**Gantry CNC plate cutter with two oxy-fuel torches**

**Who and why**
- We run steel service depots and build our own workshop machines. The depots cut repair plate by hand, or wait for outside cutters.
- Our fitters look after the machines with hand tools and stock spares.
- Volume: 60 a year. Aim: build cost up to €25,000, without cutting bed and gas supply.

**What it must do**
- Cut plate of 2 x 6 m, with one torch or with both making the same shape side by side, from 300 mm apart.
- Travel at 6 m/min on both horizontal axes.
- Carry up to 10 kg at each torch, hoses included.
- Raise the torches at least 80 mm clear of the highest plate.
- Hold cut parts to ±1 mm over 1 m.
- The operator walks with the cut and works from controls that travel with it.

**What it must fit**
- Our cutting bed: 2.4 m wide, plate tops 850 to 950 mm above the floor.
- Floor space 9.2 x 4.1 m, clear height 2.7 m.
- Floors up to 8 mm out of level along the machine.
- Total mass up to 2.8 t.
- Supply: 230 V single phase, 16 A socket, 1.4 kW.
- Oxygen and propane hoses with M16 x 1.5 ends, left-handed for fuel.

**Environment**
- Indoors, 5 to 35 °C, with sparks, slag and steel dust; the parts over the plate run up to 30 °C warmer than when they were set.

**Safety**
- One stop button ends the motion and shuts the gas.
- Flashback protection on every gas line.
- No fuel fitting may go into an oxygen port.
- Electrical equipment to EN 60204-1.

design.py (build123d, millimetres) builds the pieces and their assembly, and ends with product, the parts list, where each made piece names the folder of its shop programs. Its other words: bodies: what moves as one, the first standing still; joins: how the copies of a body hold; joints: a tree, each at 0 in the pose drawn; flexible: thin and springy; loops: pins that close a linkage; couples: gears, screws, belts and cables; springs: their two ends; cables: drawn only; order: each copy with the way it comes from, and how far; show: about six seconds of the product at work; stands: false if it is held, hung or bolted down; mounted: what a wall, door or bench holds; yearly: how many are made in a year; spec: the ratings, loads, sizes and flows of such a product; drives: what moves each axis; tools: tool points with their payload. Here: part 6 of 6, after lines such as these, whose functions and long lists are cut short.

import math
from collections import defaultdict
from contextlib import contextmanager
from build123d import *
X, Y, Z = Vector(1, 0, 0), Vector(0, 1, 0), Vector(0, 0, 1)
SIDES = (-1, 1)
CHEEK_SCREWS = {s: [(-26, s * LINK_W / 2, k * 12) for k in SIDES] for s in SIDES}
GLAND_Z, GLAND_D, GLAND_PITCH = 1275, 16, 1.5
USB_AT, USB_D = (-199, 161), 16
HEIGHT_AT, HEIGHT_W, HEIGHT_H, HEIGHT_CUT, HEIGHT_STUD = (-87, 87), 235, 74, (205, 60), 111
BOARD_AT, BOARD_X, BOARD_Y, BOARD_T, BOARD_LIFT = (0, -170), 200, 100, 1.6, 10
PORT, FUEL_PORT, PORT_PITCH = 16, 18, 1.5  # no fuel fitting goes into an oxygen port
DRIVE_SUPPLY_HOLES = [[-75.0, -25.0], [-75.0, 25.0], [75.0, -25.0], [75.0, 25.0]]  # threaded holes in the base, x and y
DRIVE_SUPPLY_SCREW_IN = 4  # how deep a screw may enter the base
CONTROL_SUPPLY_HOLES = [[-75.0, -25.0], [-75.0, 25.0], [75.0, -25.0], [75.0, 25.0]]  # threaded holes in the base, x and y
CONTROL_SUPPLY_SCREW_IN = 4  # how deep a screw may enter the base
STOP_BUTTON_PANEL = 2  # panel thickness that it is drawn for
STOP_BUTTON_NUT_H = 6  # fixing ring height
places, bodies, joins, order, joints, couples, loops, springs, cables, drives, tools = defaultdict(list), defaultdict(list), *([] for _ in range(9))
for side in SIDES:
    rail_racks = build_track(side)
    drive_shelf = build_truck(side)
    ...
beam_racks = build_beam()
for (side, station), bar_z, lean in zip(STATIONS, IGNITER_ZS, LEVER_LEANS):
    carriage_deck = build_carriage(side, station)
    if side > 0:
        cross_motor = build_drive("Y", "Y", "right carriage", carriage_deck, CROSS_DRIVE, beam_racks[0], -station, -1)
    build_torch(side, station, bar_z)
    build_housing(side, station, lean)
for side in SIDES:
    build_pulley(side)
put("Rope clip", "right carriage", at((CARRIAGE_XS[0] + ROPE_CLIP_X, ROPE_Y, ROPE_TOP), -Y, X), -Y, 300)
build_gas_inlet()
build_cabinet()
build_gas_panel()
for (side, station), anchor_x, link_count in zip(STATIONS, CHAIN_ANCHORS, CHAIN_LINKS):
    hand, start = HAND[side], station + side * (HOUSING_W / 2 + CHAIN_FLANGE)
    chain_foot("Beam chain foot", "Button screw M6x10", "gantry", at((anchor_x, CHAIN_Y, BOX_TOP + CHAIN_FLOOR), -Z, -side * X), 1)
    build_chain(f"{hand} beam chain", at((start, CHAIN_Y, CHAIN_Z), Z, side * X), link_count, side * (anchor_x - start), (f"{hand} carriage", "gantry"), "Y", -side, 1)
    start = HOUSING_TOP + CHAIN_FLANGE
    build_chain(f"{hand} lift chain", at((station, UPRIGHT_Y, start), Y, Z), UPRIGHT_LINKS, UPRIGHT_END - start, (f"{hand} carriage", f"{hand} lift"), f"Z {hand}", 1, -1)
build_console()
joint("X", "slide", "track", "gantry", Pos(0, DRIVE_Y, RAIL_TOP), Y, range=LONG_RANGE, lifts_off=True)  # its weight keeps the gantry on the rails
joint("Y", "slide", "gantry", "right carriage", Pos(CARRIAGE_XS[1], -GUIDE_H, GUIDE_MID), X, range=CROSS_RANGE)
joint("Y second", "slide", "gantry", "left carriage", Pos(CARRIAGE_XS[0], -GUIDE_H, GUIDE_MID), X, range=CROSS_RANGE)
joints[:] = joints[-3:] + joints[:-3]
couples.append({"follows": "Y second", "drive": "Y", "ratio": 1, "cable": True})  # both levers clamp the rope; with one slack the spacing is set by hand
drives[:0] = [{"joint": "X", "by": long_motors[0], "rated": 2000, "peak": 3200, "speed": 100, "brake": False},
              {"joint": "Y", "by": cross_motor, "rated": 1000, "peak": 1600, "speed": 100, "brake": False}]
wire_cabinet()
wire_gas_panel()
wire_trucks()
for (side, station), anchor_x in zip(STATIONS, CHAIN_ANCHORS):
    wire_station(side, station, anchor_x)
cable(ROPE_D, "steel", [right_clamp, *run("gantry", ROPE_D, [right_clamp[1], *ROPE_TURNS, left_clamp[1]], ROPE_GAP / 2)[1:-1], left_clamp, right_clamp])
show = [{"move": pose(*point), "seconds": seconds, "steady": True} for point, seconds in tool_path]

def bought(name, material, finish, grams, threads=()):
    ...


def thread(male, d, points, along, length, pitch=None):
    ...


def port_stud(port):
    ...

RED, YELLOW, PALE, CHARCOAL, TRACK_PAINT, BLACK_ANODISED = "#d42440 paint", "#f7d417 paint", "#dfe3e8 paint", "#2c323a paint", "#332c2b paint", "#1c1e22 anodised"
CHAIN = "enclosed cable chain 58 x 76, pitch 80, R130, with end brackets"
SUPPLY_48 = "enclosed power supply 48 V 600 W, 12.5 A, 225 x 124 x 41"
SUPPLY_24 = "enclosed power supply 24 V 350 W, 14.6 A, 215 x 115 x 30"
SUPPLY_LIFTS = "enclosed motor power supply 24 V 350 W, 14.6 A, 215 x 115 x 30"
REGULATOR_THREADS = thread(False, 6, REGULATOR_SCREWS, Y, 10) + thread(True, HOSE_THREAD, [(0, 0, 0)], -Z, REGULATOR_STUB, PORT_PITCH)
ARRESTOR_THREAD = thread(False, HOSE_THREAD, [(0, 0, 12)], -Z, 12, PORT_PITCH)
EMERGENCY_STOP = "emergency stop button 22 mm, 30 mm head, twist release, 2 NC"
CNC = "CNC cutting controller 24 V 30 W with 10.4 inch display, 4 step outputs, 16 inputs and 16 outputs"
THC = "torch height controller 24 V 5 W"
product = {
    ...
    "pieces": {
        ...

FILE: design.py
        "Breaker": bought("circuit breaker 2 pole 230 V 10 A", "PA6", "white plastic", 220),
        "Drive supply": bought(SUPPLY_48, "aluminium", "aluminium", 980, thread(False, 4, DRIVE_SUPPLY_HOLES, Z, DRIVE_SUPPLY_SCREW_IN)),
        "Drive supply cover": bought(SUPPLY_48, "PC", "clear", 2.6),
        "Control supply": bought(SUPPLY_24, "aluminium", "aluminium", 760, thread(False, 4, CONTROL_SUPPLY_HOLES, Z, CONTROL_SUPPLY_SCREW_IN)),
        "Control supply cover": bought(SUPPLY_24, "PC", "clear", 2.6),
        "Lift supply": bought(SUPPLY_LIFTS, "aluminium", "aluminium", 760, thread(False, 4, CONTROL_SUPPLY_HOLES, Z, CONTROL_SUPPLY_SCREW_IN)),
        "Lift supply cover": bought(SUPPLY_LIFTS, "PC", "clear", 2.6),
        "Board standoff": bought("hexagon standoff M3 x 10, male and female", "brass", "brass", 2, thread(True, 3, [(0, 0, 0)], -Z, 6) + thread(False, 3, [(0, 0, BOARD_LIFT)], -Z, 7)),
        "Port seal": bought("flat sealing ring DIN 7603 16 x 22 x 1.5, copper, for M16", "copper", "copper", 2.3),
        "Fuel seal": bought("flat sealing ring DIN 7603 18 x 24 x 1.5, copper, for M18", "copper", "copper", 2.6),
        "Gas valve": bought("oxygen solenoid valve 2/2, M16 x 1.5, 24 V 8 W, 10 bar, closed at rest", "brass", "brass", 330, port_stud(PORT)),
        "Fuel valve": bought("propane solenoid valve 2/2, M18 x 1.5, left-hand outlet, 24 V 8 W, 4 bar, closed at rest", "brass", "brass", 360, port_stud(FUEL_PORT)),
        "Hose union": bought("oxygen hose union, stud M16 x 1.5, right-hand hose end", "brass", "brass", 65, port_stud(PORT)),
        "Fuel union": bought("propane hose union, stud M18 x 1.5, left-hand hose end", "brass", "brass", 75, port_stud(FUEL_PORT)),
        "Regulator": bought("oxygen line regulator with gauge, M16 x 1.5 right-hand, 10 bar", "brass", "brass", 650, REGULATOR_THREADS),
        "Fuel regulator": bought("propane line regulator with gauge, M16 x 1.5 left-hand, 1.5 bar", "brass", "brass", 650, REGULATOR_THREADS),
        "Inlet arrestor": bought("oxygen flashback arrestor with check valve, M16 x 1.5 right-hand", "brass", "brass", 190, ARRESTOR_THREAD),
        "Fuel arrestor": bought("propane flashback arrestor with check valve, M16 x 1.5 left-hand", "brass", "brass", 190, ARRESTOR_THREAD),
        "Supply clamp": bought("block clamp for one 12 mm hose or cable", "PP", "black plastic", 18),
        "Feed clamp": bought("block clamp for three 12 mm hoses", "PP", "black plastic", 30),
        "Beam chain foot": bought(CHAIN, "PA6-GF30", "#2f353d plastic", 85),
        "Chain flange": bought(CHAIN, "PA6-GF30", "#2f353d plastic", 95, [t for s, screws in CHEEK_SCREWS.items() for t in thread(False, 4, screws, -s * Y, 6)]),
        "Chain link": bought(CHAIN, "PA6-GF30", "#2f353d plastic", 135),
        "Console grommet": bought("open grommet for a 44 hole in 8 mm plate", "rubber EPDM", "black rubber", 7),
        "Post gland": bought("cable gland M16 x 1.5 with blanking plug", "brass", "brass", 30, thread(True, GLAND_D, [(0, 0, 0)], -Z, 6, GLAND_PITCH)),
        "Controller": bought(CNC, "aluminium", "aluminium", 1900),
        "Screen": bought(CNC, "PC", "#6c7f8c plastic", 40),
        "USB socket": bought("USB A panel socket, M16 x 1.5", "PA6", "black plastic", 8, thread(True, USB_D, [(0, 0, 0)], -Z, 22, 1.5)),
        "Height controller": bought(THC, "steel and ABS", "#2c323a plastic", 650, thread(True, 4, [(s * HEIGHT_STUD, 0) for s in SIDES], -Z, 10)),
        "Height displays": bought(THC, "PET", "#7a3350 plastic", 2),
        "Height keys": bought(THC, "PET", "#f2e9a0 plastic", 2),
        "Height knobs": bought(THC, "ABS", "black plastic", 10),
        "Height test key": bought(THC, "PET", "#e8557a plastic", 2),
        "Height auto key": bought(THC, "PET", "#1e96d8 plastic", 2),
        "Function keys": bought("self-adhesive membrane keypad, 8 keys", "PET", "#f0e860 plastic", 9),
        "Mode key": bought("self-adhesive membrane keypad, 1 key", "PET", "#f0e860 plastic", 2),
        "Process keys": bought("self-adhesive membrane keypad, 6 keys", "PET", "#ee6f8c plastic", 7),
        "Number keys": bought("self-adhesive membrane keypad, 24 keys", "PET", "white plastic", 25),
        "Arrow keys": bought("self-adhesive membrane keypad, 9 keys", "PET", "white plastic", 10),
        "Jog keys": bought("self-adhesive membrane keypad, 4 keys", "PET", "white plastic", 5),
        "Green button": bought("panel push button 12 mm, momentary, 2 A, green", "PA6", "green plastic", 5, thread(True, 12, [(0, 0, 0)], -Z, 12, 0.75)),
        "Red button": bought("panel push button 12 mm, momentary, 2 A, red", "PA6", "red plastic", 5, thread(True, 12, [(0, 0, 0)], -Z, 12, 0.75)),
        "White button": bought("panel push button 12 mm, momentary, 2 A, white", "PA6", "white plastic", 5, thread(True, 12, [(0, 0, 0)], -Z, 12, 0.75)),
        "Yellow button": bought("panel push button 12 mm, momentary, 2 A, yellow", "PA6", "yellow plastic", 5, thread(True, 12, [(0, 0, 0)], -Z, 12, 0.75)),
        "Stop disc": bought("yellow backing disc for a 22 mm stop", "PVC", "yellow plastic", 3),
        "Stop button": bought(EMERGENCY_STOP, "PA6", "black plastic", 14, thread(True, 22, [(0, 0, -0.5)], -Z, 12.5, 1.5)),
        "Stop button head": bought(EMERGENCY_STOP, "PA6", "red plastic", 9),
        "Stop button nut": bought(EMERGENCY_STOP, "PA6", "grey plastic", 4, thread(False, 22, [(0, 0, -STOP_BUTTON_PANEL)], -Z, STOP_BUTTON_NUT_H, 1.5)),
        "Stop button contacts": bought(EMERGENCY_STOP, "PA6", "grey plastic", 28),
        "Nut M16": {"bought": "ISO4032 M16"},
        "Bolt M16x40": {"bought": "ISO4017 M16x40"},
        "Button screw M8x25": {"bought": "ISO7380 M8x25"},
        "Bolt M10x40": {"bought": "ISO4017 M10x40"},
        "Nut M10": {"bought": "ISO4032 M10"},
        "Set screw M10x25": {"bought": "ISO4026 M10x25"},
        "Bolt M12x40": {"bought": "ISO4017 M12x40", "finish": "blackened steel"},
        "Bolt M10x30": {"bought": "ISO4017 M10x30", "finish": "blackened steel"},
        "Cap screw M8x40": {"bought": "ISO4762 M8x40", "finish": "blackened steel"},
        "Washer M16": {"bought": "ISO7089 M16", "finish": "blackened steel"},
        "Axle nut": {"bought": "ISO7040 M16", "finish": "blackened steel"},
        "Thin nut M16x1.5": {"bought": "ISO4035 M16x1.5"},
        "Button screw M6x16": {"bought": "ISO7380 M6x16"},
        "Spring rod": {"bought": "ROD M8x170"},
        "Nut M8": {"bought": "ISO4032 M8"},
        "Button screw M6x10": {"bought": "ISO7380 M6x10"},
        "Thin nut M8x1": {"bought": "ISO4035 M8x1"},
        "Dowel": {"bought": "ISO2338 10x30"},
        "Pivot pin": {"bought": "ISO2338 16x24"},
        "Lift dowel": {"bought": "ISO2338 8x20"},
        "Bolt M12x30": {"bought": "ISO4017 M12x30"},
        "Guide screw": {"bought": "ISO4762 M5x25", "finish": "blackened steel"},
        "Button screw M8x30": {"bought": "ISO7380 M8x30"},
        "Carriage screw": {"bought": "ISO10642 M5x20", "finish": RED},
        "Cap screw M6x25": {"bought": "ISO4762 M6x25"},
        "Cap screw M4x16": {"bought": "ISO4762 M4x16"},
        "Button screw M4x8": {"bought": "ISO7380 M4x8"},
        "Lock nut": {"bought": "ISO10511 M10x1"},
        "Nut M6": {"bought": "ISO4032 M6"},
        "Bolt M6x30": {"bought": "ISO4017 M6x30"},
        "Bolt M6x70": {"bought": "ISO4017 M6x70"},
        "Set screw M4x6": {"bought": "ISO4026 M4x6"},
        "Cap screw M4x22": {"bought": "ISO4762 M4x22"},
        "Button screw M6x55": {"bought": "ISO7380 M6x55"},
        "Cap screw M6x70": {"bought": "ISO4762 M6x70"},
        "Cap screw M4x45": {"bought": "ISO4762 M4x45"},
        "Set screw M5x8": {"bought": "ISO4026 M5x8"},
        "Set screw M5x16": {"bought": "ISO4026 M5x16"},
        "Cap screw M6x30": {"bought": "ISO4762 M6x30"},
        "Button screw M5x10": {"bought": "ISO7380 M5x10"},
        "Tapping screw": {"bought": "TAPPING 4.8x13"},
        "Clinch nut": {"bought": "CLINCH M6"},
        "Set screw M6x25": {"bought": "ISO4026 M6x25"},
        "Bolt M8x16": {"bought": "ISO4017 M8x16"},
        "Cap screw M3x6": {"bought": "ISO4762 M3x6"},
        "Cap screw M6x16": {"bought": "ISO4762 M6x16"},
        "Nut M4": {"bought": "ISO4032 M4"},
        "Button screw M6x12": {"bought": "ISO7380 M6x12"},
        "Cap screw M5x50": {"bought": "ISO4762 M5x50"},
        "Clinch stud": {"bought": "STUD M4x10"},
        "Screen stud": {"bought": "STUD M4x16"},
        "Washer M8": {"bought": "ISO7089 M8"},
        "Bolt M5x35": {"bought": "ISO4017 M5x35"},
        "Button screw M4x6": {"bought": "ISO7380 M4x6"},
        "Thin nut M12x0.75": {"bought": "ISO4035 M12x0.75"},
    },
    "bodies": bodies,
    "joins": joins,
    "joints": joints,
    "loops": loops,
    "couples": couples,
    "springs": springs,
    "drives": drives,
    "tools": tools,
    # 230 V, 10 A: inlet, main switch, breaker, filter; from there to the control supply, and through the contactor to the drive and lift supplies.
    # Earth bar on the plate, one wire a terminal: inlet, the three supplies, the door, and cabinet with beam. Only 24 and 48 V leave the cabinet.
    # The mains lead, the three supply hoses and the rails' earth belong to the building; lead and hoses are clamped to the gas inlet plate and towed by its eye.
    # Drive supply, 48 V, 12.5 A: three stepper drivers of 7.2 A peak. Each feeds one 6 A motor by 4 x 1.5 mm2 (8 mm): left X and right X through the beam's ducts, Y through the right beam chain.
    # Lift supply, 24 V, 14.6 A: two lift drivers, which ramp and limit their motors (2.8 A rated) to 5.6 A each, 800 N, cut off a stall, and stop at the lifts' sensors.
    # Control supply, 24 V, 14.6 A, of which 5.1 A are used, by 2.5 mm2 to the fuse row: 2 A console (0.5 mm2), 0.5 A each for sensors, fan and stop circuit (0.25 mm2),
    # and 6.3 A (1.5 mm2) through the contactor's third pole to the relay board.
    # Relay board, 3.3 A behind its 5 A fuse: K1 to K4 give the left torch preheat oxygen, cutting oxygen, fuel and ignition (pilot valve and spark generator), K5 to K8 the right one.
    # Console cable (12 mm, 30 cores): 24 V, step and direction for the three drivers, eight relay outputs, up and down for each lift, and the four sensors of X and Y.
    # The controller's 16 inputs take those four, the stop button and ten round buttons. The lifts' four sensors end on their drivers' limit inputs.
    # Each torch's up, down and ignition buttons end on the console's terminals, where they pull the cores of the controller's open-collector outputs to 0 V.
    # Station cables (10 mm, 12 x 0.75 mm2) end on each carriage's terminal strip: lift motor, its two sensors, the carriage's Y sensor, and ignition.
    # Three cores are spare for a height sensing ring, which isn't fitted: the operator sets the flames' height with the up and down keys.
    # Valve cable (8 mm, 7 x 0.75 mm2) ends on the gas tray's terminal strip; a pair goes on to each of the six valves. Each truck's sensor has its own lead (4 mm).
    # The stop button (6 mm pair) opens the contactor's coil: the drives and lifts lose their supply and all gas valves shut.
    # Its second contact halts the controller, which waits for the green button after a release, and then homes both trucks. There are no brakes or encoders.
    "cables": cables,
    "order": order,
    "show": show,
    "stands": False,
    "mounted": [name for name in bodies["track"] if name.startswith(("Foot plate", "Floor anchor"))],
    "spec": {"grams": 2450000, "volts": 230, "watts": 1400},  # the mass is an estimate: 800 kg of gantry and 1650 kg of track
}
